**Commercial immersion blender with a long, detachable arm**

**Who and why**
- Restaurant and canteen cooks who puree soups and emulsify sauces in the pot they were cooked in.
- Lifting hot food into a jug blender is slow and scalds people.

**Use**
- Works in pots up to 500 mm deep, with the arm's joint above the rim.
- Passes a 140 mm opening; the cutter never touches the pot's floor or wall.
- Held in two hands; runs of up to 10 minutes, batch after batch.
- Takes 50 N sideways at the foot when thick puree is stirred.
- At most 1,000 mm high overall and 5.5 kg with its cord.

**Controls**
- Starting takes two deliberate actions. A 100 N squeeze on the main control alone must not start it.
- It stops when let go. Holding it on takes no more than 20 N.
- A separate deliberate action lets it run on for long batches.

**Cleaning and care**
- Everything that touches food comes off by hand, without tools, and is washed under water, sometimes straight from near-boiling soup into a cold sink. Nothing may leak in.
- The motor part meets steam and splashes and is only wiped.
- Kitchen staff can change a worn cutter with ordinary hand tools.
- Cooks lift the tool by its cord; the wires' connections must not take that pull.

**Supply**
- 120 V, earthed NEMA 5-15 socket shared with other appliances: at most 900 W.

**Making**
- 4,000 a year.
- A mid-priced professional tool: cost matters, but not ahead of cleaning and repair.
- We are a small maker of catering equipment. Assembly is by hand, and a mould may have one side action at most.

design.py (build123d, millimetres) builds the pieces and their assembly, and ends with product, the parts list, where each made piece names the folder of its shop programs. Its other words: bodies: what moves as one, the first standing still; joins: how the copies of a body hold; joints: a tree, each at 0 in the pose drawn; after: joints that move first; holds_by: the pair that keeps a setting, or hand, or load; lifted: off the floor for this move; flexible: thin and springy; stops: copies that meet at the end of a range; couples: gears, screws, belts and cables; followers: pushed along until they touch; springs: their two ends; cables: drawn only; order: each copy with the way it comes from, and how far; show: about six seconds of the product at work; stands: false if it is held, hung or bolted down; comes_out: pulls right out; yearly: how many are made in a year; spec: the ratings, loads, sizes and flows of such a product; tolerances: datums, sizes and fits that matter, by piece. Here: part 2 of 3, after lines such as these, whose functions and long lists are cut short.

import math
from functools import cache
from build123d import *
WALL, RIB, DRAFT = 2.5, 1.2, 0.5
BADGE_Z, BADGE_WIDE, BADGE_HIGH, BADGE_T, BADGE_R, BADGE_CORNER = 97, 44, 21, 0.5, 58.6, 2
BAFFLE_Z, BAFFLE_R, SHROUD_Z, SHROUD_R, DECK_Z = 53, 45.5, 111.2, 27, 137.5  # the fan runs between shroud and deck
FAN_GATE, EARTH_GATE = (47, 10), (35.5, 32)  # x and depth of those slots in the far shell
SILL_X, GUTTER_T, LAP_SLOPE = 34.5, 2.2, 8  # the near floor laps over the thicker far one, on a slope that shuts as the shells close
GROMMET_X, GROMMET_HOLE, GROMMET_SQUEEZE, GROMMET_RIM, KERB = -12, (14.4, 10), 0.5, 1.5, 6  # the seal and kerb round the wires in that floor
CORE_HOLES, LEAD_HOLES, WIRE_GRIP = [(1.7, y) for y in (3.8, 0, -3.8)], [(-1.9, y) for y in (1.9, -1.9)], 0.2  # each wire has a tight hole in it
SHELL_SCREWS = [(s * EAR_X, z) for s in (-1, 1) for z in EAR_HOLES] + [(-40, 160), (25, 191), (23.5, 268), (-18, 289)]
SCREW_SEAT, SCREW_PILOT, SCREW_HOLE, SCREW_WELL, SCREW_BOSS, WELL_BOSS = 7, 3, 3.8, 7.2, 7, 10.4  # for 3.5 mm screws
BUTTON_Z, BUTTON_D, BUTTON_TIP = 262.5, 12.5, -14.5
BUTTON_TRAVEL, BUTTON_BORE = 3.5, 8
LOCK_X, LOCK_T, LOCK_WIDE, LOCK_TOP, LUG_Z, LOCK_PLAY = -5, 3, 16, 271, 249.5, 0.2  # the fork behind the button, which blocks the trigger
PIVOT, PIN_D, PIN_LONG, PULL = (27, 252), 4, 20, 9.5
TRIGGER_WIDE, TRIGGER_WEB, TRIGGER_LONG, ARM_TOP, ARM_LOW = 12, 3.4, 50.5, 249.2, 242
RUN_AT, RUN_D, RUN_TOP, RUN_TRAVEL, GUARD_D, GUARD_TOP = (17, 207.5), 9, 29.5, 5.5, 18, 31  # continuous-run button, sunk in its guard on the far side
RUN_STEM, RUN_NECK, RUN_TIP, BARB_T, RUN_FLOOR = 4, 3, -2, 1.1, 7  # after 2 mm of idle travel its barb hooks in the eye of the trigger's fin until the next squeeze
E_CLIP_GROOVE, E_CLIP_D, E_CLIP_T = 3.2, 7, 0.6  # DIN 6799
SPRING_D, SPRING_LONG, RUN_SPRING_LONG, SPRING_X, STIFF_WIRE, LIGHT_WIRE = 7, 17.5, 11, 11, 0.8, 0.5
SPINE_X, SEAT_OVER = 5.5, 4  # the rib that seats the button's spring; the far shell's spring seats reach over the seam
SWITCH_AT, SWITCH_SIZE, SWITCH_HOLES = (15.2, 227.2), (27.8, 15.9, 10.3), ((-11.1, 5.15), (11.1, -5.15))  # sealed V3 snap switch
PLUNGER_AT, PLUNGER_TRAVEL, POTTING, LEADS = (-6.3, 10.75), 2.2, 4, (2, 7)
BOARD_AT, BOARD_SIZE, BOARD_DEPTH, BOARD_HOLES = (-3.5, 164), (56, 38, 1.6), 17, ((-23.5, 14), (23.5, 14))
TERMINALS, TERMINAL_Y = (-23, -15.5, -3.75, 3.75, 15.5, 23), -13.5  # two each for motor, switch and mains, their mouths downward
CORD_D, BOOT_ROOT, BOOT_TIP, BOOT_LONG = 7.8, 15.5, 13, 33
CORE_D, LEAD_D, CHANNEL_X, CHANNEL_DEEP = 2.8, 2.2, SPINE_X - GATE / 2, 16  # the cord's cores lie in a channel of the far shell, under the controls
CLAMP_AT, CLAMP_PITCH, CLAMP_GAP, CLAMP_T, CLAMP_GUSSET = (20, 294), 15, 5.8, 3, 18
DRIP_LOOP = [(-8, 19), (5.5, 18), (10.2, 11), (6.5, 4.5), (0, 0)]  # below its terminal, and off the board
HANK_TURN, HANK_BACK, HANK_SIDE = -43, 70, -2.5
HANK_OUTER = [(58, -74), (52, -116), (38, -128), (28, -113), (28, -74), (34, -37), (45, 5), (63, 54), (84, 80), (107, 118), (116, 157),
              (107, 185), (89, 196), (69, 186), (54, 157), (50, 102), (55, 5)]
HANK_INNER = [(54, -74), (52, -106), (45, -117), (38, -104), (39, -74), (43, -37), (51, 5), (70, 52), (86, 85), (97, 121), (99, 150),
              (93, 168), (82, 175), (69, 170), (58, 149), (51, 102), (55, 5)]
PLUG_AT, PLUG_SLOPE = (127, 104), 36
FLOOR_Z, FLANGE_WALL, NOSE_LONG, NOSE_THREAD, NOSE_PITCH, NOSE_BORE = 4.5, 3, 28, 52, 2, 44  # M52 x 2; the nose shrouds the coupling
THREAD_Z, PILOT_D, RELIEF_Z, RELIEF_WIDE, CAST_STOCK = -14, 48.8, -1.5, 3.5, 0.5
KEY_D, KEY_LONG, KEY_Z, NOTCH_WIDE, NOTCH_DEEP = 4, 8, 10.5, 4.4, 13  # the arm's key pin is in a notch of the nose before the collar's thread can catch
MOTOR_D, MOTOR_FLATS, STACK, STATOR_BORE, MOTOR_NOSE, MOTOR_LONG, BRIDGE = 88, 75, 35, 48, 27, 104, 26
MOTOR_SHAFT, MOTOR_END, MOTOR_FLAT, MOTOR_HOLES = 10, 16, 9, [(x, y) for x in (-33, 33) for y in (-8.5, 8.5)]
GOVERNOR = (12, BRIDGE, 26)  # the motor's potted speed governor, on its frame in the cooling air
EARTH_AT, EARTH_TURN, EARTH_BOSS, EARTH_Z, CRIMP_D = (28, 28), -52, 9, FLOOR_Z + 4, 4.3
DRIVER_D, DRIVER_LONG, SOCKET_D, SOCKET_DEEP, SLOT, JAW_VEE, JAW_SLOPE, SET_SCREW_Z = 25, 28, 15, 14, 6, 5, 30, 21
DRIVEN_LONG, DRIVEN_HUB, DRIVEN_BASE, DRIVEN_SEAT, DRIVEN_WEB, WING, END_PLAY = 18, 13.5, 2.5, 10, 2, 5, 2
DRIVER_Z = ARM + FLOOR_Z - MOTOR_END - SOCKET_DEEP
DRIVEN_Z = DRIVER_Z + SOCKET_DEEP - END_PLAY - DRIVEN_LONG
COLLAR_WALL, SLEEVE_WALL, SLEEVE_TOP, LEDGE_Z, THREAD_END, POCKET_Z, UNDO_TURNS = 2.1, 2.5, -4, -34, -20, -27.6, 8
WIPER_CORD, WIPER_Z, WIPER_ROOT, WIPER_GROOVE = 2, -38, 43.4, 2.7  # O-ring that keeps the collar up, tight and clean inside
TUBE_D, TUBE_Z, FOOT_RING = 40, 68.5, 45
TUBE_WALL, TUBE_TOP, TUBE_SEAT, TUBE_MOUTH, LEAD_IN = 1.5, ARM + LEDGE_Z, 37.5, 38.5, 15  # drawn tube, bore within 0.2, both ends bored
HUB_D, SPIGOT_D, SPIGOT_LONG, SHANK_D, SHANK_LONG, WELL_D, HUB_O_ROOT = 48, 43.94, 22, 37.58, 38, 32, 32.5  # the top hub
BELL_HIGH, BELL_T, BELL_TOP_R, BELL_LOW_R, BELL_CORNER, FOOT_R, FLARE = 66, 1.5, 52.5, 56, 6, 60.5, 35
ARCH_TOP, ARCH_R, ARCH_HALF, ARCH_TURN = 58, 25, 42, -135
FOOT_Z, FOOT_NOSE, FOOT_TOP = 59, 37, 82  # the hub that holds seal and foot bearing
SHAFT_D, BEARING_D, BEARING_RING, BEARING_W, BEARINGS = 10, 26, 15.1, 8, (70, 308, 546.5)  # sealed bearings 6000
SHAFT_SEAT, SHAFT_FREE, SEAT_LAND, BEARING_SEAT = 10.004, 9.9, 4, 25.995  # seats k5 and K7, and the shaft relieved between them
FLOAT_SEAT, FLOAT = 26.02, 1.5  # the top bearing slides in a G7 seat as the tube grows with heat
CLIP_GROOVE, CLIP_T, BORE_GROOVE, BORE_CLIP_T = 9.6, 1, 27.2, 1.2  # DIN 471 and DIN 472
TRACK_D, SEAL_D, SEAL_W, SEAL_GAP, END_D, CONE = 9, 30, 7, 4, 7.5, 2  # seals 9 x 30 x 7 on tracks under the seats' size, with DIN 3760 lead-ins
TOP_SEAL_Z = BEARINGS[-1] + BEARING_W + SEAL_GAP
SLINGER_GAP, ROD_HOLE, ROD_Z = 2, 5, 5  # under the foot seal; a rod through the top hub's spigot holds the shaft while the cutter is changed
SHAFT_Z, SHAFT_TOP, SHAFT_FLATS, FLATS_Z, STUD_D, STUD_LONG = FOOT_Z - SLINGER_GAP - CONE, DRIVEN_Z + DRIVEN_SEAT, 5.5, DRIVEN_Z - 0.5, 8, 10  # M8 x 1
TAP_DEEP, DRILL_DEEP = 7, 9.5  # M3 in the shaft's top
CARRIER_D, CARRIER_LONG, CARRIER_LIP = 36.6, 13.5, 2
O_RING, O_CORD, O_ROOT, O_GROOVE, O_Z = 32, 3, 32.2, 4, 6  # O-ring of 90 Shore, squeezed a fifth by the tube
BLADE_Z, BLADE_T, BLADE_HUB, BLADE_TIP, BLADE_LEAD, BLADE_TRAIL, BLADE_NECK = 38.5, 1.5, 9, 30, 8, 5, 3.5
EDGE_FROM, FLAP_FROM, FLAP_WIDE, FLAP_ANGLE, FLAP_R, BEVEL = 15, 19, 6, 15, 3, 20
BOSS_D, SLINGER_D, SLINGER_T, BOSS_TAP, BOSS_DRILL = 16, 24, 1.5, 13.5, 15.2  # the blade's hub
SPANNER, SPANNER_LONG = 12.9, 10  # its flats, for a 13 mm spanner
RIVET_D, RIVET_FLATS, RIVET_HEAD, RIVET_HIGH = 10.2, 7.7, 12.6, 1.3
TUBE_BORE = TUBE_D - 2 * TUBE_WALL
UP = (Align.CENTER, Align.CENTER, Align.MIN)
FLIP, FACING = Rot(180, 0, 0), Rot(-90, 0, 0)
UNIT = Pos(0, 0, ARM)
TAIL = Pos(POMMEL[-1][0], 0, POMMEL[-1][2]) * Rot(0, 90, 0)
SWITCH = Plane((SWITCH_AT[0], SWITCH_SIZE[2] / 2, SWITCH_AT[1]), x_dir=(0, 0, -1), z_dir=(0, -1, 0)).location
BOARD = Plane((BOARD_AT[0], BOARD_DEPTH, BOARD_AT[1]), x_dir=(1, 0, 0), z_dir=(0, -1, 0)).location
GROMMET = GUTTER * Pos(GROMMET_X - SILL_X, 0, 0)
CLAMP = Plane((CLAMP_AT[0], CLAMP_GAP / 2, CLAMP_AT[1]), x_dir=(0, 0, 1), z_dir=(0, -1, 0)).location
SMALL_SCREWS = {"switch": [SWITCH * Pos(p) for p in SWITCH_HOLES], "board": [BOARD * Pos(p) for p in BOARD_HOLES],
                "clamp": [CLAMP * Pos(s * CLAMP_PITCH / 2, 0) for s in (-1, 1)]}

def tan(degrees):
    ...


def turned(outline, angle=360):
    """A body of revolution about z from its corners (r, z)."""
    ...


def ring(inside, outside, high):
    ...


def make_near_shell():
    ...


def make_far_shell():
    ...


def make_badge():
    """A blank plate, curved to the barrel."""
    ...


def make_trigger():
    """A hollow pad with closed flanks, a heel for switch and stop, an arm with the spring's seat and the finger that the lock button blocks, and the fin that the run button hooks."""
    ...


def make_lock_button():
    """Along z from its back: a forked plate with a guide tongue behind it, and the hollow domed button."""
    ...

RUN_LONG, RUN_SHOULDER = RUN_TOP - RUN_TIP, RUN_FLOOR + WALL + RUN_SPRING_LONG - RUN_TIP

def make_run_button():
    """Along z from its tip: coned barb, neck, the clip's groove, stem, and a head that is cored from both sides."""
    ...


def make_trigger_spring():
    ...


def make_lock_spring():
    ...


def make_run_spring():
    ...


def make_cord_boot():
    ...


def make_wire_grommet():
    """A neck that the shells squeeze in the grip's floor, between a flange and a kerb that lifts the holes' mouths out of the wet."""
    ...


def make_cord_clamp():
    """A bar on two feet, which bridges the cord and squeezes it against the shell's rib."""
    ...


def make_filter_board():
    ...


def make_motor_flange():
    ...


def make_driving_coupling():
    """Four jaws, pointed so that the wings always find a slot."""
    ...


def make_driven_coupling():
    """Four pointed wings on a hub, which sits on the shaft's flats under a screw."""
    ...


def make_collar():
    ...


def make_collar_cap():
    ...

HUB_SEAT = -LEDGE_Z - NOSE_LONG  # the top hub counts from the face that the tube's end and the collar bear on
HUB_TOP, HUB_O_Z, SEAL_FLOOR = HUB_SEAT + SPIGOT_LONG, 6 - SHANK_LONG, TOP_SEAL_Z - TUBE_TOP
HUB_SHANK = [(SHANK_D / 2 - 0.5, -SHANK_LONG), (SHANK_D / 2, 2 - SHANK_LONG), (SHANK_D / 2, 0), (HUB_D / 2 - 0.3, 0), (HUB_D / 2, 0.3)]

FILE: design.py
HUB_SPIGOT = [(SPIGOT_D / 2 - 0.6, HUB_TOP), (SPIGOT_D / 2, HUB_TOP - 2), (SPIGOT_D / 2, HUB_SEAT), (HUB_D / 2, HUB_SEAT)]

HUB_INSIDE = [(WELL_D / 2 + 0.5, HUB_TOP), (WELL_D / 2, HUB_TOP - 0.5), (WELL_D / 2, SEAL_FLOOR + SEAL_W + 2), (SEAL_D / 2, SEAL_FLOOR + SEAL_W), (SEAL_D / 2, SEAL_FLOOR),
              (FLOAT_SEAT / 2 + 0.3, SEAL_FLOOR), (FLOAT_SEAT / 2, SEAL_FLOOR - 0.8), (FLOAT_SEAT / 2, BEARINGS[-1] - FLOAT - TUBE_TOP),
              (BEARING_D / 2 - 2, BEARINGS[-1] - FLOAT - TUBE_TOP), (BEARING_D / 2 - 2, -SHANK_LONG)]


def make_top_hub():
    """A plug for the tube, pressed in over the collar: it holds the top bearing and seal, and its spigot and key go into the motor's nose."""
    with BuildPart() as hub:
        add(turned(HUB_SHANK + HUB_SPIGOT[::-1] + HUB_INSIDE))
        with Locations((0, 0, HUB_O_Z - O_GROOVE / 2)):
            add(ring(HUB_O_ROOT, TUBE_D, O_GROOVE), mode=Mode.SUBTRACT)
        with Locations(Pos(0, 0, HUB_SEAT + KEY_Z) * Rot(0, 90, 0)):
            Cylinder(KEY_D / 2 - 0.01, HUB_D, align=UP, mode=Mode.SUBTRACT)
        with Locations(Pos(0, 0, HUB_SEAT + ROD_Z) * Rot(0, -90, 0)):
            Cylinder(ROD_HOLE / 2, HUB_D, align=UP, mode=Mode.SUBTRACT)
    return hub.part


TUBE_LONG = TUBE_TOP - TUBE_Z


def tube_end(deep):
    """The bored end of the tube as corners (r, depth), with lead-ins for the O-rings at its mouth and its floor."""
    mouth, floor = ((a - b) / 2 / tan(LEAD_IN) for a, b in ((TUBE_MOUTH, TUBE_SEAT), (TUBE_SEAT, TUBE_BORE)))
    return [(TUBE_MOUTH / 2, 0), (TUBE_SEAT / 2, mouth), (TUBE_SEAT / 2, deep), (TUBE_BORE / 2, deep + floor)]


TUBE_FOOT, TUBE_HEAD, TUBE_EDGE = tube_end(FOOT_TOP - TUBE_Z + 1), tube_end(SHANK_LONG + 1), 0.3


def make_tube():
    outside = [(TUBE_D / 2, 0), (TUBE_D / 2, TUBE_LONG - TUBE_EDGE), (TUBE_D / 2 - TUBE_EDGE, TUBE_LONG)]
    return turned(outside + [(r, TUBE_LONG - z) for r, z in TUBE_HEAD] + TUBE_FOOT[:1:-1] + [(TUBE_SEAT / 2, 0)])


RING_Z, LEDGE, GROOVE_TOP, FOOT_LONG = BELL_HIGH - FOOT_Z, TUBE_Z - FOOT_Z, BEARINGS[0] - FOOT_Z, FOOT_TOP - FOOT_Z
FOOT_OUTSIDE = [(FOOT_NOSE / 2 - 0.55, 0), (FOOT_NOSE / 2 - 0.05, 0.5), (FOOT_NOSE / 2 - 0.05, RING_Z), (FOOT_RING / 2, RING_Z), (FOOT_RING / 2, RING_Z + 0.7),
                (TUBE_D / 2 + 0.3, LEDGE), (TUBE_SEAT / 2 - 0.05, LEDGE), (TUBE_SEAT / 2 - 0.05, FOOT_LONG - 1), (TUBE_SEAT / 2 - 0.6, FOOT_LONG)]
FOOT_INSIDE = [(BEARING_D / 2 - 2, FOOT_LONG), (BEARING_D / 2 - 2, GROOVE_TOP + BEARING_W), (BEARING_SEAT / 2, GROOVE_TOP + BEARING_W),
               (BEARING_SEAT / 2, SEAL_W + 0.8), (BEARING_D / 2 + 0.3, SEAL_W), (SEAL_D / 2, SEAL_W), (SEAL_D / 2, 0.8), (SEAL_D / 2 + 0.3, 0)]


def make_foot_hub():
    with BuildPart() as hub:
        add(turned(FOOT_OUTSIDE + FOOT_INSIDE))
        with Locations((0, 0, GROOVE_TOP - BORE_CLIP_T - 0.1)):
            Cylinder(BORE_GROOVE / 2, BORE_CLIP_T + 0.1, align=UP, mode=Mode.SUBTRACT)
    return hub.part


def bell_form(grow):
    """All that lies inside the drawn bell (grow 0), or inside its outer skin (grow BELL_T)."""
    top, knee, far = BELL_HIGH - BELL_T, BELL_LOW_R - BELL_T + 0.4, FOOT_R + 20
    side = [(BELL_TOP_R - BELL_T, top), (knee, (FOOT_R - knee) * tan(FLARE)), (FOOT_R + 4, -4 * tan(FLARE)), (far, -4 * tan(FLARE)), (far, -20)]
    with BuildPart() as form:
        with BuildSketch(Plane.XZ) as section:
            Polygon(*side, *[(-r, z) for r, z in side[::-1]], align=None)
            fillet(section.vertices().filter_by(lambda v: abs(v.X) < far - 1), BELL_CORNER - BELL_T)
            if grow:
                offset(amount=grow)
            split(bisect_by=Plane.YZ)
        revolve(axis=Axis.Z)
    return form.part


ARCH_LEAN = math.acos(ARCH_R / math.hypot(ARCH_HALF, ARCH_TOP - ARCH_R)) - math.atan2(ARCH_TOP - ARCH_R, ARCH_HALF)


def make_bell():
    with BuildPart() as bell:
        add(bell_form(BELL_T))
        add(bell_form(0), mode=Mode.SUBTRACT)
        Cylinder(FOOT_R, 3 * BELL_HIGH, mode=Mode.INTERSECT)
        Cylinder(FOOT_R, 30, align=(Align.CENTER, Align.CENTER, Align.MAX), mode=Mode.SUBTRACT)
        Cylinder(FOOT_NOSE / 2, 3 * BELL_HIGH, mode=Mode.SUBTRACT)
        for k in range(3):
            with BuildSketch(Plane.YZ.rotated((0, 0, 120 * k)).offset(FOOT_R / 2)) as arch:
                Triangle(a=2 * ARCH_HALF, B=90 - math.degrees(ARCH_LEAN), C=90 - math.degrees(ARCH_LEAN), align=(Align.CENTER, Align.MIN))
                fillet(arch.vertices().sort_by(Axis.Y)[-1], ARCH_R)
            extrude(amount=FOOT_R, mode=Mode.SUBTRACT)
    return bell.part


SHAFT_LONG, CLIP_WIDE = SHAFT_TOP - SHAFT_Z, CLIP_T + 0.1  # the shaft counts from the small end of the cone that the blade's hub seats on
GROOVES = [z - SHAFT_Z + step for z in BEARINGS for step in (-CLIP_WIDE, BEARING_W)]
FREE_SPANS = [(low + BEARING_W + SEAT_LAND - SHAFT_Z, high - SEAT_LAND - SHAFT_Z) for low, high in zip(BEARINGS, BEARINGS[1:])]
STUD_RELIEF, RELIEF_LONG = 6.6, 1.6
FOOT_TRACK = [(END_D / 2, 0), (TRACK_D / 2, CONE), (TRACK_D / 2, FOOT_Z + SEAL_W + 1 - SHAFT_Z), (SHAFT_SEAT / 2, FOOT_Z + SEAL_W + 2 - SHAFT_Z)]
TOP_TRACK = [(END_D / 2, FLATS_Z - SHAFT_Z), (TRACK_D / 2, FLATS_Z - CONE - SHAFT_Z), (TRACK_D / 2, TOP_SEAL_Z - 1 - SHAFT_Z), (SHAFT_SEAT / 2, TOP_SEAL_Z - 2 - SHAFT_Z)]


def make_drive_shaft():
    stud, end = STUD_D / 2, END_D / 2
    with BuildPart() as shaft:
        add(turned([(0, -STUD_LONG), (stud - 0.7, -STUD_LONG), (stud, 0.7 - STUD_LONG), (stud, -RELIEF_LONG), (STUD_RELIEF / 2, -RELIEF_LONG), (STUD_RELIEF / 2, 0),
                    *FOOT_TRACK, *TOP_TRACK[::-1], (end, SHAFT_LONG - 0.4), (end - 0.4, SHAFT_LONG), (0, SHAFT_LONG)]))
        with Locations((0, 0, SHAFT_LONG)):
            CounterSinkHole(1.5, 1.8, TAP_DEEP, 60)
            Hole(2.5 / 2, DRILL_DEEP)
        for low, high in FREE_SPANS:
            add(Pos(0, 0, low) * ring(SHAFT_FREE, SHAFT_D + 1, high - low), mode=Mode.SUBTRACT)
        with Locations(*[(0, 0, z) for z in GROOVES]):
            add(ring(CLIP_GROOVE, SHAFT_D + 1, CLIP_WIDE), mode=Mode.SUBTRACT)
        with Locations((0, 0, FLATS_Z - SHAFT_Z)), GridLocations(0, SHAFT_FLATS + 4, 1, 2):
            Box(SHAFT_D, 4, 20, align=UP, mode=Mode.SUBTRACT)
    return shaft.part


CARRIER_OUTSIDE = [(CARRIER_D / 2 - 0.5, 0), (CARRIER_D / 2, 0.5), (CARRIER_D / 2, CARRIER_LONG - 0.5), (CARRIER_D / 2 - 0.5, CARRIER_LONG)]
CARRIER_INSIDE = [(BEARING_D / 2 + 0.3, CARRIER_LONG), (BEARING_SEAT / 2, CARRIER_LONG - 0.3), (BEARING_SEAT / 2, CARRIER_LIP), (BEARING_D / 2 - 2, CARRIER_LIP), (BEARING_D / 2 - 2, 0)]


def make_bearing_carrier():
    """A cup that holds the bearing under a circlip, and sits in the tube on an O-ring."""
    with BuildPart() as carrier:
        add(turned(CARRIER_OUTSIDE + CARRIER_INSIDE))
        with Locations((0, 0, CARRIER_LIP + BEARING_W)):
            Cylinder(BORE_GROOVE / 2, BORE_CLIP_T + 0.1, align=UP, mode=Mode.SUBTRACT)
        with Locations((0, 0, O_Z - O_GROOVE / 2)):
            add(ring(O_ROOT, TUBE_D, O_GROOVE), mode=Mode.SUBTRACT)
    return carrier.part


def two_flats(play):
    """The blade's hole, or the hub's spigot before it is riveted."""
    with BuildSketch() as section:
        Circle((RIVET_D - play) / 2)
        Rectangle(2 * RIVET_D, RIVET_FLATS - play, mode=Mode.INTERSECT)
    return section.sketch


BOSS_LONG = SHAFT_Z + CONE - BLADE_Z - BLADE_T
BOSS = [(BOSS_D / 2, 0), (BOSS_D / 2, BOSS_LONG - SLINGER_T - 3), (SLINGER_D / 2, BOSS_LONG - SLINGER_T), (SLINGER_D / 2, BOSS_LONG)]

def blade_boss():
    """The hub above the blade, with its spanner flats, the seat for the shaft's cone and the slinger that covers the seal."""
    with BuildPart() as boss:
        add(turned([(0, 0), *BOSS, (0, BOSS_LONG)]))
        with Locations((0, 0, BOSS_LONG)):
            Hole(STUD_D / 2, BOSS_TAP)  # M8 x 1
            Hole((STUD_D - 1) / 2, BOSS_DRILL)
        with Locations((0, 0, BOSS_LONG - CONE)):
            Cone(END_D / 2, TRACK_D / 2, CONE, align=UP, mode=Mode.SUBTRACT)
        with GridLocations(0, SPANNER + 4, 1, 2):
            Box(BOSS_D, 4, SPANNER_LONG, align=UP, mode=Mode.SUBTRACT)
    return boss.part


def make_blade_hub():
    """Riveted over the blade. Seen from above it runs clockwise, which tightens it on the shaft."""
    with BuildPart() as hub:
        add(blade_boss())
        extrude(two_flats(0), -BLADE_T)
        with Locations(Pos(0, 0, -BLADE_T) * FLIP):
            Cone(RIVET_HEAD / 2, RIVET_HEAD / 2 - 0.6, RIVET_HIGH, align=UP)
    return hub.part

def blade_flat(flap):
    """The blade's outline, with flaps of that width on the trailing edges."""
    with BuildSketch() as flat:
        with PolarLocations(0, 3):
            Polygon((0, -BLADE_NECK), (EDGE_FROM - 4, -BLADE_NECK), (EDGE_FROM, -BLADE_LEAD), (BLADE_TIP, -BLADE_LEAD), (BLADE_TIP, BLADE_TRAIL), (0, BLADE_TRAIL), align=None)
        Circle(BLADE_HUB)
        fillet(flat.vertices().filter_by(lambda v: math.hypot(v.X, v.Y) < EDGE_FROM - 2), 1.5)
        if flap:
            with PolarLocations(0, 3), Locations((FLAP_FROM, BLADE_TRAIL)):
                Rectangle(BLADE_TIP - FLAP_FROM, flap, align=Align.MIN)
        add(two_flats(0), mode=Mode.SUBTRACT)
    return flat.sketch


def make_blade():
    """Three wings, each with a bevelled leading edge and a trailing flap that lifts the food."""
    with BuildPart() as flap:
        with BuildSketch(Plane.XZ.offset(-BLADE_TRAIL)), Locations((FLAP_FROM, 0)):
            Rectangle(BLADE_TIP - FLAP_FROM, BLADE_T, align=Align.MIN)
        revolve(axis=Axis((0, BLADE_TRAIL, BLADE_T + FLAP_R), (1, 0, 0)), revolution_arc=FLAP_ANGLE)
        extrude(flap.faces().filter_by(GeomType.PLANE).sort_by(Axis.Y)[-1], FLAP_WIDE)
    with BuildPart() as bevel:
        with BuildSketch(Plane.YZ.offset(BLADE_HUB)):
            Polygon((-BLADE_LEAD, 0), (2 / tan(BEVEL) - BLADE_LEAD, 2), (-BLADE_LEAD, 2), align=None)
        extrude(amount=BLADE_TIP)
    with BuildPart() as blade:
        extrude(blade_flat(0), BLADE_T)
        with PolarLocations(0, 3):
            add(flap.part)
            add(bevel.part, mode=Mode.SUBTRACT)
    return blade.part


# Bought parts


def make_motor_frame():
    """The two bridges, brush holders and governor; the shaft points up from the mounting face."""
    leg = MOTOR_FLATS - 9
    with BuildPart() as frame:
        with Locations((0, 0, -2.5), (0, 0, 2.5 - MOTOR_LONG)):
            Box(MOTOR_FLATS, BRIDGE, 5)
        with Locations((0, 0, -MOTOR_LONG / 2)), GridLocations(leg, 0, 2, 1):
            Box(9, BRIDGE, MOTOR_LONG)
        with Locations((0, 0, -MOTOR_NOSE - STACK)):
            Box(MOTOR_D, MOTOR_D, STACK, align=UP, mode=Mode.SUBTRACT)
        with Locations((0, 0, -4), (0, 0, -MOTOR_LONG - 2)):
            Cylinder(13, 8)
        with Locations((0, 0, 2.5 - MOTOR_LONG)):
            Box(16, 0.9 * MOTOR_D, 5)
        with Locations((0, 0, 12 - MOTOR_LONG)), GridLocations(0, 0.66 * MOTOR_D, 1, 2):
            Box(11, 0.3 * MOTOR_D, 14)
        with Locations((-MOTOR_FLATS / 2, 0, 2.5 - MOTOR_LONG)):
            Box(*GOVERNOR, align=(Align.MAX, Align.CENTER, Align.MIN))
        with Locations(*MOTOR_HOLES):
            Hole(2.5, 10)
        Cylinder(MOTOR_SHAFT / 2 + 0.1, 3 * MOTOR_LONG, mode=Mode.SUBTRACT)
    return frame.part


def make_motor_coils():
    with BuildPart() as field:
        with BuildSketch(Plane.XY.offset(-MOTOR_NOSE - STACK - 17)):
            Circle(0.42 * MOTOR_D)
            Circle(STATOR_BORE / 2 + 2, mode=Mode.SUBTRACT)
            Rectangle(MOTOR_D, BRIDGE + 2, mode=Mode.SUBTRACT)
        extrude(amount=STACK + 34)
        with Locations((0, 0, -MOTOR_NOSE - STACK / 2)):
            Box(0.4 * MOTOR_D, MOTOR_D, STACK, mode=Mode.SUBTRACT)
    return field.part


def make_motor_stator():
    with BuildPart() as stator:
        with BuildSketch(Plane.XY.offset(-MOTOR_NOSE)):
            Circle(MOTOR_D / 2)
            Rectangle(MOTOR_FLATS, MOTOR_D, mode=Mode.INTERSECT)
            Circle(STATOR_BORE / 2, mode=Mode.SUBTRACT)
        extrude(amount=-STACK)
        add(make_motor_coils(), mode=Mode.SUBTRACT)
    return stator.part


def make_motor_rotor():
    with BuildPart() as rotor:
        with Locations((0, 0, -MOTOR_LONG - 20)):
            Cylinder(MOTOR_SHAFT / 2, MOTOR_END + MOTOR_LONG + 20, align=UP)
        with Locations((MOTOR_FLAT, 0, MOTOR_END - 7)):
            Box(MOTOR_SHAFT, MOTOR_SHAFT, 14, mode=Mode.SUBTRACT)
        with Locations((0, 0, -MOTOR_NOSE - STACK / 2)):
            Cylinder(STATOR_BORE / 2 - 0.5, STACK)
            Cylinder(0.42 * STATOR_BORE, STACK + 23)  # winding heads
        with Locations((0, 0, 14 - MOTOR_LONG)):
            Cylinder(15, 16)  # commutator
        with Locations((0, 0, -MOTOR_LONG - 13)):
            Cylinder(MOTOR_SHAFT, 11)
            with PolarLocations(0.24 * MOTOR_D, 9):
                Box(0.36 * MOTOR_D, 1.5, 10)  # fan
        with Locations((0, 0, -MOTOR_LONG - 18)):
            Cylinder(0.42 * MOTOR_D, 1.5)
    return rotor.part


def make_switch():
    long, high, thick = SWITCH_SIZE
    with BuildPart() as switch:
        with BuildSketch():
            RectangleRounded(long, high, 1)
            with Locations(*SWITCH_HOLES):
                Circle(1.55, mode=Mode.SUBTRACT)
        extrude(amount=thick)
        with Locations(Pos(PLUNGER_AT[0], high / 2, thick / 2) * Rot(90, 0, 0)):
            Cylinder(1.7, 12, mode=Mode.SUBTRACT)
        with Locations((0, -high / 2, 0)):
            Box(long - 2, POTTING, thick, align=(Align.CENTER, Align.MAX, Align.MIN))  # the two leads are potted in
    return switch.part


def make_switch_plunger():
    with BuildPart() as plunger:
        with Locations(Pos(*PLUNGER_AT, SWITCH_SIZE[2] / 2) * Rot(90, 0, 0)):
            Cylinder(1.6, 6, align=UP)
        fillet(plunger.edges().group_by(Axis.Y)[-1], 1)
    return plunger.part


def make_plug():
    """Mates with a NEMA 5-15R socket: its face on z = 0, the cord leaving upward."""
    with BuildPart() as plug:
        for z, wide, deep in ((0, 24, 25), (14, 23, 24), (22, 20, 20), (27, 13, 13)):
            with BuildSketch(Plane.XY.offset(z)):
                RectangleRounded(wide, deep, 0.3 * wide)
        loft(ruled=True)
        Cylinder(5, 40, align=UP)
        with Locations(*[(0, 0, z) for z in (30, 34, 38)]):
            Cylinder(7, 2.5)
    return plug.part


def make_plug_pins():
    with BuildPart() as pins:
        with Locations((0, 5.2, -17.5)), GridLocations(12.7, 0, 2, 1):
            Box(1.52, 6.35, 17.5, align=UP)
        with Locations((0, 5.2 - 11.89, -20.6)):
            Cylinder(4.75 / 2, 20.6, align=UP)
        fillet(pins.edges().group_by(Axis.Z)[0], 2)
    return pins.part


def make_earth_terminal():
    with BuildPart() as terminal:
        with BuildSketch():
            Circle(4)
            Rectangle(8, 2.8, align=(Align.MIN, Align.CENTER))
            Circle(2.15, mode=Mode.SUBTRACT)
        extrude(amount=0.75)
        with Locations(Pos(7, 0, CRIMP_D / 2) * Rot(0, 90, 0)):
            Cylinder(CRIMP_D / 2, 10, align=UP)
    return terminal.part


def circlip(inside, outside, thick):
    with BuildPart() as clip:
        add(ring(inside, outside, thick))
        Box(outside, outside / 5, thick, align=(Align.MIN, Align.CENTER, Align.MIN), mode=Mode.SUBTRACT)
    return clip.part


def make_shaft_seal():
    """Two lips; the closed face, on z = 0, looks at the food."""
    r, out = TRACK_D / 2, SEAL_D / 2
    return turned([(r + 0.6, 0), (out, 0), (out, SEAL_W), (r + 1.5, SEAL_W), (r, 5), (r + 1, 3.5), (r, 2)])


def screw(d, long, head, high, tapping=False):
    """The head stands on z = 0; pan head with a cross if it forms its own thread or is under M5, else a button head with a socket."""
    tip = 0.8 * d if tapping else 0.5
    with BuildPart() as body:
        add(turned([(0, -long), (0.1 * d if tapping else d / 2 - tip, -long), (d / 2, tip - long), (d / 2, 0), (head / 2, 0), (head / 2, 0.6 * high), (0.4 * head, high), (0, high)]))
        with BuildSketch(Plane.XY.offset(high)):
            if d < 5:
                Rectangle(d, 0.8)
                Rectangle(0.8, d)
            else:
                RegularPolygon(0.3 * d, 6, major_radius=False)
        extrude(amount=-high / 2, mode=Mode.SUBTRACT)
    return body.part


def make_set_screw():
    with BuildPart() as body:
        add(turned([(0, -8), (1.9, -8), (2.5, -7.4), (2.5, 0), (0, 0)]))
        with BuildSketch():
            RegularPolygon(1.25, 6, major_radius=False)
        extrude(amount=-2.3, mode=Mode.SUBTRACT)
    return body.part


MOTOR = UNIT * Pos(0, 0, FLOOR_Z) * FLIP
EARTH = UNIT * Pos(*EARTH_AT, EARTH_Z + 0.5) * Rot(0, 0, EARTH_TURN)
HANK = UNIT * Rot(0, 0, HANK_TURN) * Pos(HANK_SIDE, HANK_BACK, 0)
PLUG = HANK * Pos(PLUG_AT[0], -14, PLUG_AT[1]) * Rot(0, -90 - PLUG_SLOPE, 0) * Rot(0, 0, 80)
SPIN = Rot(0, 0, ARCH_TURN + 60)
BUTTON = UNIT * Pos(LOCK_X + LOCK_T, 0, BUTTON_Z) * Rot(0, -90, 0)
RUN_AXIS = UNIT * Pos(RUN_AT[0], 0, RUN_AT[1]) * FACING

if __name__ == "__main__":
    shell_screw, small_screw, board_screw = screw(3.5, 19, 6.6, 2.9, True), screw(2.9, 19, 5.5, 2.4, True), screw(2.9, 9.5, 5.5, 2.4, True)
    motor_screw, shaft_clip, seal = screw(5, 10, 9.5, 2.75), circlip(CLIP_GROOVE, 13.2, CLIP_T), make_shaft_seal()
    bore_clip, o_ring = circlip(BORE_GROOVE - 5.6, BORE_GROOVE, BORE_CLIP_T), Solid.make_torus((O_RING + O_CORD) / 2, O_CORD / 2)
    inner_ring, outer_ring = ring(SHAFT_D, BEARING_RING, BEARING_W), ring(BEARING_RING + 0.6, BEARING_D, BEARING_W)
    assembly = Compound(children=[
        Rot(0, 0, ARCH_TURN) * make_bell(),  # Bell-1
        Pos(0, 0, FOOT_Z) * make_foot_hub(),  # Foot hub-1
        Pos(0, 0, TUBE_Z) * make_tube(),  # Tube-1
        UNIT * Pos(0, 0, LEDGE_Z) * make_top_hub(),  # Top hub-1
        UNIT * Pos(WELL_D / 2, 0, KEY_Z - NOSE_LONG) * Rot(0, 90, 0) * Solid.make_cylinder(KEY_D / 2, KEY_LONG),  # Key pin-1
        UNIT * make_collar(),  # Collar-1
        UNIT * Pos(0, 0, SLEEVE_TOP) * make_collar_cap(),  # Collar cap-1
        UNIT * Pos(0, 0, WIPER_Z) * Solid.make_torus((TUBE_D + WIPER_CORD) / 2, WIPER_CORD / 2),  # Collar O-ring-1
        SPIN * Pos(0, 0, SHAFT_Z) * make_drive_shaft(),  # Drive shaft-1
        *[Pos(0, 0, z) * inner_ring for z in BEARINGS],  # Bearing inner ring
        *[Pos(0, 0, z) * outer_ring for z in BEARINGS],  # Bearing outer ring
        Pos(0, 0, BEARINGS[1] - CARRIER_LIP) * make_bearing_carrier(),  # Bearing carrier-1
        *[Pos(0, 0, z) * o_ring for z in (BEARINGS[1] - CARRIER_LIP + O_Z, TUBE_TOP + HUB_O_Z)],  # O-ring
        *[Pos(0, 0, z + step) * shaft_clip for z in BEARINGS for step in (-CLIP_T, BEARING_W)],  # Shaft circlip
        *[Pos(0, 0, z + step) * bore_clip for z, step in zip(BEARINGS, (-BORE_CLIP_T, BEARING_W))],  # Bore circlip
        *[place * seal for place in (Pos(0, 0, FOOT_Z), Pos(0, 0, TOP_SEAL_Z + SEAL_W) * FLIP)],  # Shaft seal
        SPIN * Pos(0, 0, BLADE_Z) * make_blade(),  # Blade-1
        SPIN * Pos(0, 0, BLADE_Z + BLADE_T) * make_blade_hub(),  # Blade hub-1
        SPIN * Pos(0, 0, DRIVEN_Z) * Rot(0, 0, -45) * make_driven_coupling(),  # Driven coupling-1
        Pos(0, 0, SHAFT_TOP + DRIVEN_WEB) * screw(3, 8, 5.6, 2.4),  # Coupling screw, thread lock-1
        SPIN * Pos(0, 0, DRIVER_Z) * Rot(0, 0, -45) * make_driving_coupling(),  # Driving coupling-1
        SPIN * Rot(0, 0, -45) * Pos(MOTOR_FLAT - MOTOR_SHAFT / 2 + 8, 0, DRIVER_Z + SET_SCREW_Z) * Rot(0, 90, 0) * make_set_screw(),  # Set screw, thread lock-1
        UNIT * make_motor_flange(),  # Motor flange-1
        MOTOR * make_motor_frame(),  # Motor frame-1
        MOTOR * make_motor_stator(),  # Motor stator-1
        MOTOR * make_motor_coils(),  # Motor coils-1
        SPIN * Rot(0, 0, -45) * MOTOR * make_motor_rotor(),  # Motor rotor-1
        *[UNIT * Pos(x, y, FLOOR_Z - FLANGE_WALL) * FLIP * motor_screw for x, y in MOTOR_HOLES],  # Motor screw, thread lock
        EARTH * Pos(0, 0, -0.5) * ring(4.3, 8, 0.5),  # Toothed washer-1
        EARTH * make_earth_terminal(),  # Earth terminal-1
        EARTH * Pos(0, 0, 0.75) * screw(4, 8, 8, 3.1),  # Earth screw-1
        UNIT * make_near_shell(),  # Near shell-1
        UNIT * make_far_shell(),  # Far shell-1
        *[UNIT * Pos(x, SCREW_SEAT, z) * FACING * shell_screw for x, z in SHELL_SCREWS],  # Shell screw
        UNIT * Pos(0, 0, BADGE_Z) * make_badge(),  # Badge-1
        UNIT * make_trigger(),  # Trigger-1
        UNIT * Pos(PIVOT[0], -PIN_LONG / 2, PIVOT[1]) * FACING * Solid.make_cylinder(PIN_D / 2, PIN_LONG),  # Trigger pin-1
        BUTTON * make_lock_button(),  # Lock button-1
        UNIT * Pos(SPRING_X, 0, ARM_TOP) * make_trigger_spring(),  # Trigger spring-1
        UNIT * Pos(SPINE_X, 0, BUTTON_Z) * Rot(0, -90, 0) * make_lock_spring(),  # Lock spring-1
        RUN_AXIS * Pos(0, 0, RUN_TIP) * make_run_button(),  # Run button-1
        RUN_AXIS * Pos(0, 0, RUN_FLOOR + WALL) * make_run_spring(),  # Run spring-1
        RUN_AXIS * Pos(0, 0, RUN_FLOOR - E_CLIP_T) * circlip(E_CLIP_GROOVE, E_CLIP_D, E_CLIP_T),  # E-clip-1
        UNIT * SWITCH * make_switch(),  # Switch-1
        UNIT * SWITCH * make_switch_plunger(),  # Switch plunger-1
        *[UNIT * p * Pos(0, 0, SWITCH_SIZE[2]) * small_screw for p in SMALL_SCREWS["switch"]],  # Small screw
        UNIT * CLAMP * make_cord_clamp(),  # Cord clamp-1
        *[UNIT * p * Pos(0, 0, CLAMP_GAP + CLAMP_T) * small_screw for p in SMALL_SCREWS["clamp"]],  # Small screw
        UNIT * BOARD * make_filter_board(),  # Filter board-1
        *[UNIT * p * Pos(0, 0, BOARD_SIZE[2]) * board_screw for p in SMALL_SCREWS["board"]],  # Board screw
        UNIT * TAIL * make_cord_boot(),  # Cord boot-1
        UNIT * GROMMET * make_wire_grommet(),  # Wire grommet-1
        PLUG * make_plug(),  # Plug-1
        PLUG * make_plug_pins(),  # Plug pins-1
    ])


def at(place, x=0, y=0, z=0):
    return [round(v, 2) for v in (place * Pos(x, y, z)).position]


def cable(d, colour, *points):
    """A smooth run through points of the frame."""
    ways = [Vector(points[min(k + 1, len(points) - 1)]) - Vector(points[max(k - 1, 0)]) for k in range(len(points))]
    return {"d": d, "finish": f"{colour} plastic", "through": [["frame", p, list(w.normalized())] for p, w in zip(points, ways)]}


def through(slot, z, stacked):
    """A wire's way down through a slot, so far from its floor."""
    return [at(UNIT, slot[0], slot[1] - stacked, z + up) for up in (4, -4)]


def through_grommet(hole):
    return [at(UNIT * GROMMET, *hole, z) for z in (KERB + 3, KERB, -GUTTER_T - GROMMET_RIM, -GUTTER_T - 5)]


def down_grip(k):
    """The k-th core's way along the far shell's channel and through the grip's floor."""
    y = CHANNEL_DEEP - CORE_D * (k + 0.55)
    return [at(UNIT, CHANNEL_X + 2, y / 2, 290), *[at(UNIT, CHANNEL_X, y, z) for z in (280, 260, 238)], at(UNIT, -3, y - 1, 222), *through_grommet(CORE_HOLES[k])]

def past_fan(stacked):
    return [at(UNIT, 34, FAN_GATE[1] - stacked, 163), *through(FAN_GATE, DECK_Z, stacked), *through(FAN_GATE, SHROUD_Z, stacked)]


def into_block(k):
    """Down in front of the board, round a drip loop and up into the k-th terminal."""
    return [at(UNIT * BOARD, TERMINALS[k], TERMINAL_Y - below, BOARD_SIZE[2] + up) for below, up in DRIP_LOOP]


def copies(name, *numbers):
    return [f"{name}-{n}" for n in numbers]


def made(name, material, finish, **more):
    return {name: {"folder": name.lower().replace(" ", "_"), "material": material, "finish": finish, **more}}


def put(names, way, travel):
    return {"put": [names] if isinstance(names, str) else names, "from": way, "travel": travel}


def bearing(n):
    return [f"Bearing outer ring-{n}", f"Bearing inner ring-{n}"]


def thread(male, d, pitch, start, end):
    return {"male": male, "d": d, "pitch": pitch, "from": start, "to": end}

loops = [at(HANK, a + (c - a) * k / 2, CORD_D * (1 - n), b + (d - b) * k / 2) for n, k in enumerate((0, 2, 1)) for (a, b), (c, d) in zip(HANK_OUTER, HANK_INNER)]
round_hank = [(0, 1), (0.9, 0.7), (1, 0), (0.9, -0.7), (0, -1), (-0.9, -0.7), (-1, 0), (-0.9, 0.7), (0, 1)]
cord_end = at(UNIT, CLAMP_AT[0] - 9, 0, CLAMP_AT[1])
UPWARD, DOWNWARD, NEAR, FAR = [0, 0, 1], [0, 0, -1], [0, -1, 0], [0, 1, 0]
RED, STEEL = "#d81e24 plastic", "stainless steel"
MOTOR_NAME = "universal motor 120 V, 750 W, 10000 rpm anticlockwise at the shaft end, 88 x 35 stator, shaft 10, with fan, tacho speed governor, separate self-holding overspeed cut-out at 14000 rpm and self-holding thermal cut-out"  # a standard frame, wound to order with a short shaft end
SWITCH_NAME = "sealed snap-action microswitch V3, IP67, plunger, normally open, 16 A 250 V, potted leads"
BEARING_NAME = "BEARING 6000-2RS C3, stainless"
PLUG_NAME = "NEMA mains plug 5-15P, 3 m cord SJT 18/3, 10 A"

product = {
    "name": "Commercial immersion blender",
    "yearly": 4000,
    "pieces": {
        **made("Near shell", "PC-ABS V0", RED), **made("Far shell", "PC-ABS V0", RED),
        **made("Badge", "aluminium 1050-H14", "aluminium"),
        **made("Trigger", "PA6-GF30 V0", "black plastic"), **made("Lock button", "acetal (POM)", "black plastic"),
        **made("Run button", "acetal (POM)", "black plastic"), **made("Run spring", "stainless steel 304", STEEL),
        **made("Trigger spring", "stainless steel 304", STEEL), **made("Lock spring", "stainless steel 304", STEEL),
        **made("Cord boot", "TPE", "black rubber"), **made("Cord clamp", "PA6-GF30 V0", "black plastic"),
        **made("Wire grommet", "TPE", "black rubber"), **made("Filter board", "FR4", "green"),
        **made("Motor flange", "aluminium A380", "aluminium", threads=[thread(True, NOSE_THREAD, NOSE_PITCH, [0, 0, THREAD_Z], [0, 0, RELIEF_Z - RELIEF_WIDE])]),
        **made("Collar", "PA6-GF30", "#3c4a52 plastic", threads=[thread(False, NOSE_THREAD, NOSE_PITCH, [0, 0, SLEEVE_TOP], [0, 0, THREAD_END])]),
        **made("Collar cap", "PA6-GF30", "#3c4a52 plastic"),
        **made("Driving coupling", "stainless steel 303", STEEL), **made("Driven coupling", "PA6-GF30", "black plastic"),
        **made("Top hub", "stainless steel 304", STEEL), **made("Tube", "stainless steel 304", STEEL),
        **made("Foot hub", "stainless steel 304", STEEL), **made("Bell", "stainless steel 304", STEEL),
        **made("Drive shaft", "stainless steel 420", STEEL, threads=[thread(True, STUD_D, 1, [0, 0, -STUD_LONG], [0, 0, -RELIEF_LONG])]),
        **made("Blade hub", "stainless steel 304", STEEL, set=True, threads=[thread(False, STUD_D, 1, [0, 0, BOSS_LONG - CONE], [0, 0, BOSS_LONG - BOSS_TAP])]),
        **made("Blade", "stainless steel 420", STEEL),
        **made("Bearing carrier", "aluminium 6061-T6", "aluminium"),
        "O-ring": {"bought": "ORING 32x3", "material": "rubber FKM", "finish": "black rubber"},
        "Collar O-ring": {"bought": "ORING 40x2", "material": "rubber EPDM", "finish": "black rubber"},
        "Bearing inner ring": {"bought": BEARING_NAME, "material": "stainless steel 420", "finish": STEEL, "grams": 6},
        "Bearing outer ring": {"bought": BEARING_NAME, "material": "stainless steel 420", "finish": STEEL, "grams": 13},
        "Shaft circlip": {"bought": "shaft circlip DIN 471 10 x 1, groove 9.6 x 1.1", "material": "stainless spring steel 301", "finish": STEEL, "grams": 0.4, "flexible": True},
        "Bore circlip": {"bought": "bore circlip DIN 472 26 x 1.2, groove 27.2 x 1.3", "material": "stainless spring steel 301", "finish": STEEL, "grams": 1.6, "flexible": True},
        "E-clip": {"bought": "DIN6799 3.2", "material": "stainless spring steel 301", "finish": STEEL, "flexible": True},
        "Shaft seal": {"bought": "rotary shaft seal 9 x 30 x 7, FKM case with a closed face, two food-grade PTFE lips, 20 m/s", "material": "rubber FKM", "finish": "black rubber", "grams": 8},
        "Key pin": {"bought": "ISO2338 4x8", "material": "stainless steel 304", "finish": STEEL},
        "Set screw, thread lock": {"bought": "ISO4026 M5x8"}, "Motor screw, thread lock": {"bought": "ISO7380 M5x10"},
        "Earth screw": {"bought": "ISO7045 M4x8"}, "Coupling screw, thread lock": {"bought": "ISO7045 M3x8", "material": "stainless steel 304", "finish": STEEL},
        "Shell screw": {"bought": "TAPPING 3.5x19", "material": "stainless steel 304", "finish": STEEL},
        "Small screw": {"bought": "TAPPING 2.9x19", "material": "stainless steel 304", "finish": STEEL}, "Board screw": {"bought": "TAPPING 2.9x9.5"},
        "Trigger pin": {"bought": "ISO2338 4x20", "material": "stainless steel 304", "finish": STEEL},
        "Toothed washer": {"bought": "toothed lock washer DIN 6797 M4", "material": "spring steel", "finish": "zinc steel", "grams": 0.2},
        "Earth terminal": {"bought": "ring terminal for an M4 earth screw, 1.5 mm2", "material": "copper, tinned", "finish": "tin", "grams": 0.6},
        "Motor frame": {"bought": MOTOR_NAME, "material": "aluminium", "finish": "aluminium", "grams": 220, "threads": [thread(False, 5, 0.8, [x, y, 0], [x, y, -10]) for x, y in MOTOR_HOLES]},
        "Motor stator": {"bought": MOTOR_NAME, "material": "silicon steel", "finish": "grey steel", "grams": 670},
        "Motor coils": {"bought": MOTOR_NAME, "material": "copper", "finish": "copper", "grams": 250},
        "Motor rotor": {"bought": MOTOR_NAME, "material": "steel", "finish": "steel", "grams": 720},
        "Switch": {"bought": SWITCH_NAME, "material": "pbt", "finish": "black plastic", "grams": 6.1},
        "Switch plunger": {"bought": SWITCH_NAME, "material": "pbt", "finish": "red plastic", "grams": 0.1},
        "Plug": {"bought": PLUG_NAME, "material": "pvc", "finish": "black plastic", "grams": 20},
        "Plug pins": {"bought": PLUG_NAME, "material": "brass", "finish": "nickel", "grams": 7},
    },
    "bodies": {
        "frame": ["Motor flange-1"],
        "collar": ["Collar-1", "Collar cap-1", "Collar O-ring-1"],
        "arm": ["Tube-1", "Top hub-1", "Key pin-1", "Foot hub-1", "Bell-1", "Bearing carrier-1", *copies("Bearing outer ring", 1, 2, 3),
                *copies("Shaft seal", 1, 2), *copies("Bore circlip", 1, 2), *copies("O-ring", 1, 2)],
        "rotor": ["Motor rotor-1", "Driving coupling-1", "Set screw, thread lock-1"],
        "shaft": ["Drive shaft-1", "Driven coupling-1", "Coupling screw, thread lock-1", "Blade-1", "Blade hub-1",
                  *copies("Bearing inner ring", 1, 2, 3), *copies("Shaft circlip", 1, 2, 3, 4, 5, 6)],
        "trigger": ["Trigger-1"], "button": ["Lock button-1"], "latch": ["Run button-1", "E-clip-1"], "plunger": ["Switch plunger-1"],
    },
    "joins": [
        ["Foot hub-1", "Tube-1", "weld"], ["Foot hub-1", "Bell-1", "weld"],  # TIG, polished
        ["Collar cap-1", "Collar-1", "weld"],  # spin-welded
        ["Top hub-1", "Tube-1", "press"], ["Key pin-1", "Top hub-1", "press"], ["Shaft seal-1", "Foot hub-1", "press"], ["Shaft seal-2", "Top hub-1", "press"],
        ["Blade hub-1", "Blade-1", "stake"], ["E-clip-1", "Run button-1", "snap"], ["Collar O-ring-1", "Collar-1", "press"],
        *[[f"Bearing inner ring-{n}", "Drive shaft-1", "press"] for n in (1, 2, 3)],
        *[[f"Shaft circlip-{n}", "Drive shaft-1", "snap"] for n in range(1, 7)],
        *[[f"{name}-{n}", seat, how] for n, seat in ((1, "Foot hub-1"), (2, "Bearing carrier-1")) for name, how in (("Bearing outer ring", "press"), ("Bore circlip", "snap"))],
        *[[f"O-ring-{n}", other, "press"] for n, seat in ((1, "Bearing carrier-1"), (2, "Top hub-1")) for other in ("Tube-1", seat)],  # squeezed rubber, which lets the carrier float
        *[[soft, half, "clamp"] for soft in ("Cord boot-1", "Wire grommet-1") for half in ("Near shell-1", "Far shell-1")], ["Badge-1", "Near shell-1", "glue"],
    ],
    "joints": [
        {"name": "motor", "type": "hinge", "on": "frame", "moves": "rotor", "at": at(MOTOR), "axis": UPWARD},
        {"name": "unscrew", "type": "screw", "on": "frame", "moves": "collar", "at": at(UNIT), "axis": UPWARD, "pitch": NOSE_PITCH, "range": [-360 * UNDO_TURNS, 0],
         "comes_out": True, "holds_by": ["Collar-1", "Top hub-1"]},
        {"name": "withdraw", "type": "slide", "on": "frame", "moves": "arm", "at": at(UNIT, z=-NOSE_LONG), "axis": UPWARD, "range": [-NOSE_PITCH * UNDO_TURNS, 0],
         "after": {"unscrew": -360 * UNDO_TURNS}, "comes_out": True, "lifted": True, "holds_by": "hand"},  # the collar clamps it, and a hand takes it once that is undone
        {"name": "blade", "type": "hinge", "on": "arm", "moves": "shaft", "at": [0, 0, BEARINGS[0] + BEARING_W / 2], "axis": UPWARD},
        {"name": "unlock", "type": "slide", "on": "frame", "moves": "button", "at": at(BUTTON), "axis": [1, 0, 0], "range": [0, BUTTON_TRAVEL]},
        {"name": "pull", "type": "hinge", "on": "frame", "moves": "trigger", "at": at(UNIT, PIVOT[0], 0, PIVOT[1]), "axis": FAR, "range": [0, PULL], "after": {"unlock": BUTTON_TRAVEL}},
        {"name": "run on", "type": "slide", "on": "frame", "moves": "latch", "at": at(RUN_AXIS, z=RUN_FLOOR), "axis": NEAR, "range": [0, RUN_TRAVEL], "after": {"unlock": BUTTON_TRAVEL, "pull": PULL}},
        {"name": "contact", "type": "slide", "on": "frame", "moves": "plunger", "at": at(UNIT * SWITCH, *PLUNGER_AT, SWITCH_SIZE[2] / 2), "axis": [-1, 0, 0], "range": [0, PLUNGER_TRAVEL]},
    ],
    "stops": [
        {"joint": "unscrew", "at": 0, "between": ["Collar-1", "Top hub-1"]}, {"joint": "withdraw", "at": 0, "between": ["Top hub-1", "Motor flange-1"]},
        *[{"joint": joint, "at": end, "between": [copy, "Far shell-1"]}
          for joint, copy, travel in (("unlock", "Lock button-1", BUTTON_TRAVEL), ("pull", "Trigger-1", PULL)) for end in (0, travel)],
        {"joint": "run on", "at": 0, "between": ["E-clip-1", "Far shell-1"]}, {"joint": "run on", "at": RUN_TRAVEL, "between": ["Run button-1", "Far shell-1"]},
    ],
    "couples": [{"follows": "blade", "drive": "motor", "ratio": 1, "between": ["Driven coupling-1", "Driving coupling-1"]}],  # dogs, which part when the arm is withdrawn
    "followers": [{"joint": "contact", "between": ["Switch plunger-1", "Trigger-1"], "toward": -1}],
    "springs": [
        {"copy": "Trigger spring-1", "from": ["trigger", at(UNIT, SPRING_X, 0, ARM_TOP)], "to": ["frame", at(UNIT, SPRING_X, 0, ARM_TOP + SPRING_LONG)]},
        {"copy": "Lock spring-1", "from": ["frame", at(UNIT, SPINE_X, 0, BUTTON_Z)], "to": ["button", at(UNIT, SPINE_X - SPRING_LONG, 0, BUTTON_Z)]},
        {"copy": "Run spring-1", "from": ["frame", at(RUN_AXIS, z=RUN_FLOOR + WALL)], "to": ["latch", at(RUN_AXIS, z=RUN_TIP + RUN_SHOULDER)]},
    ],
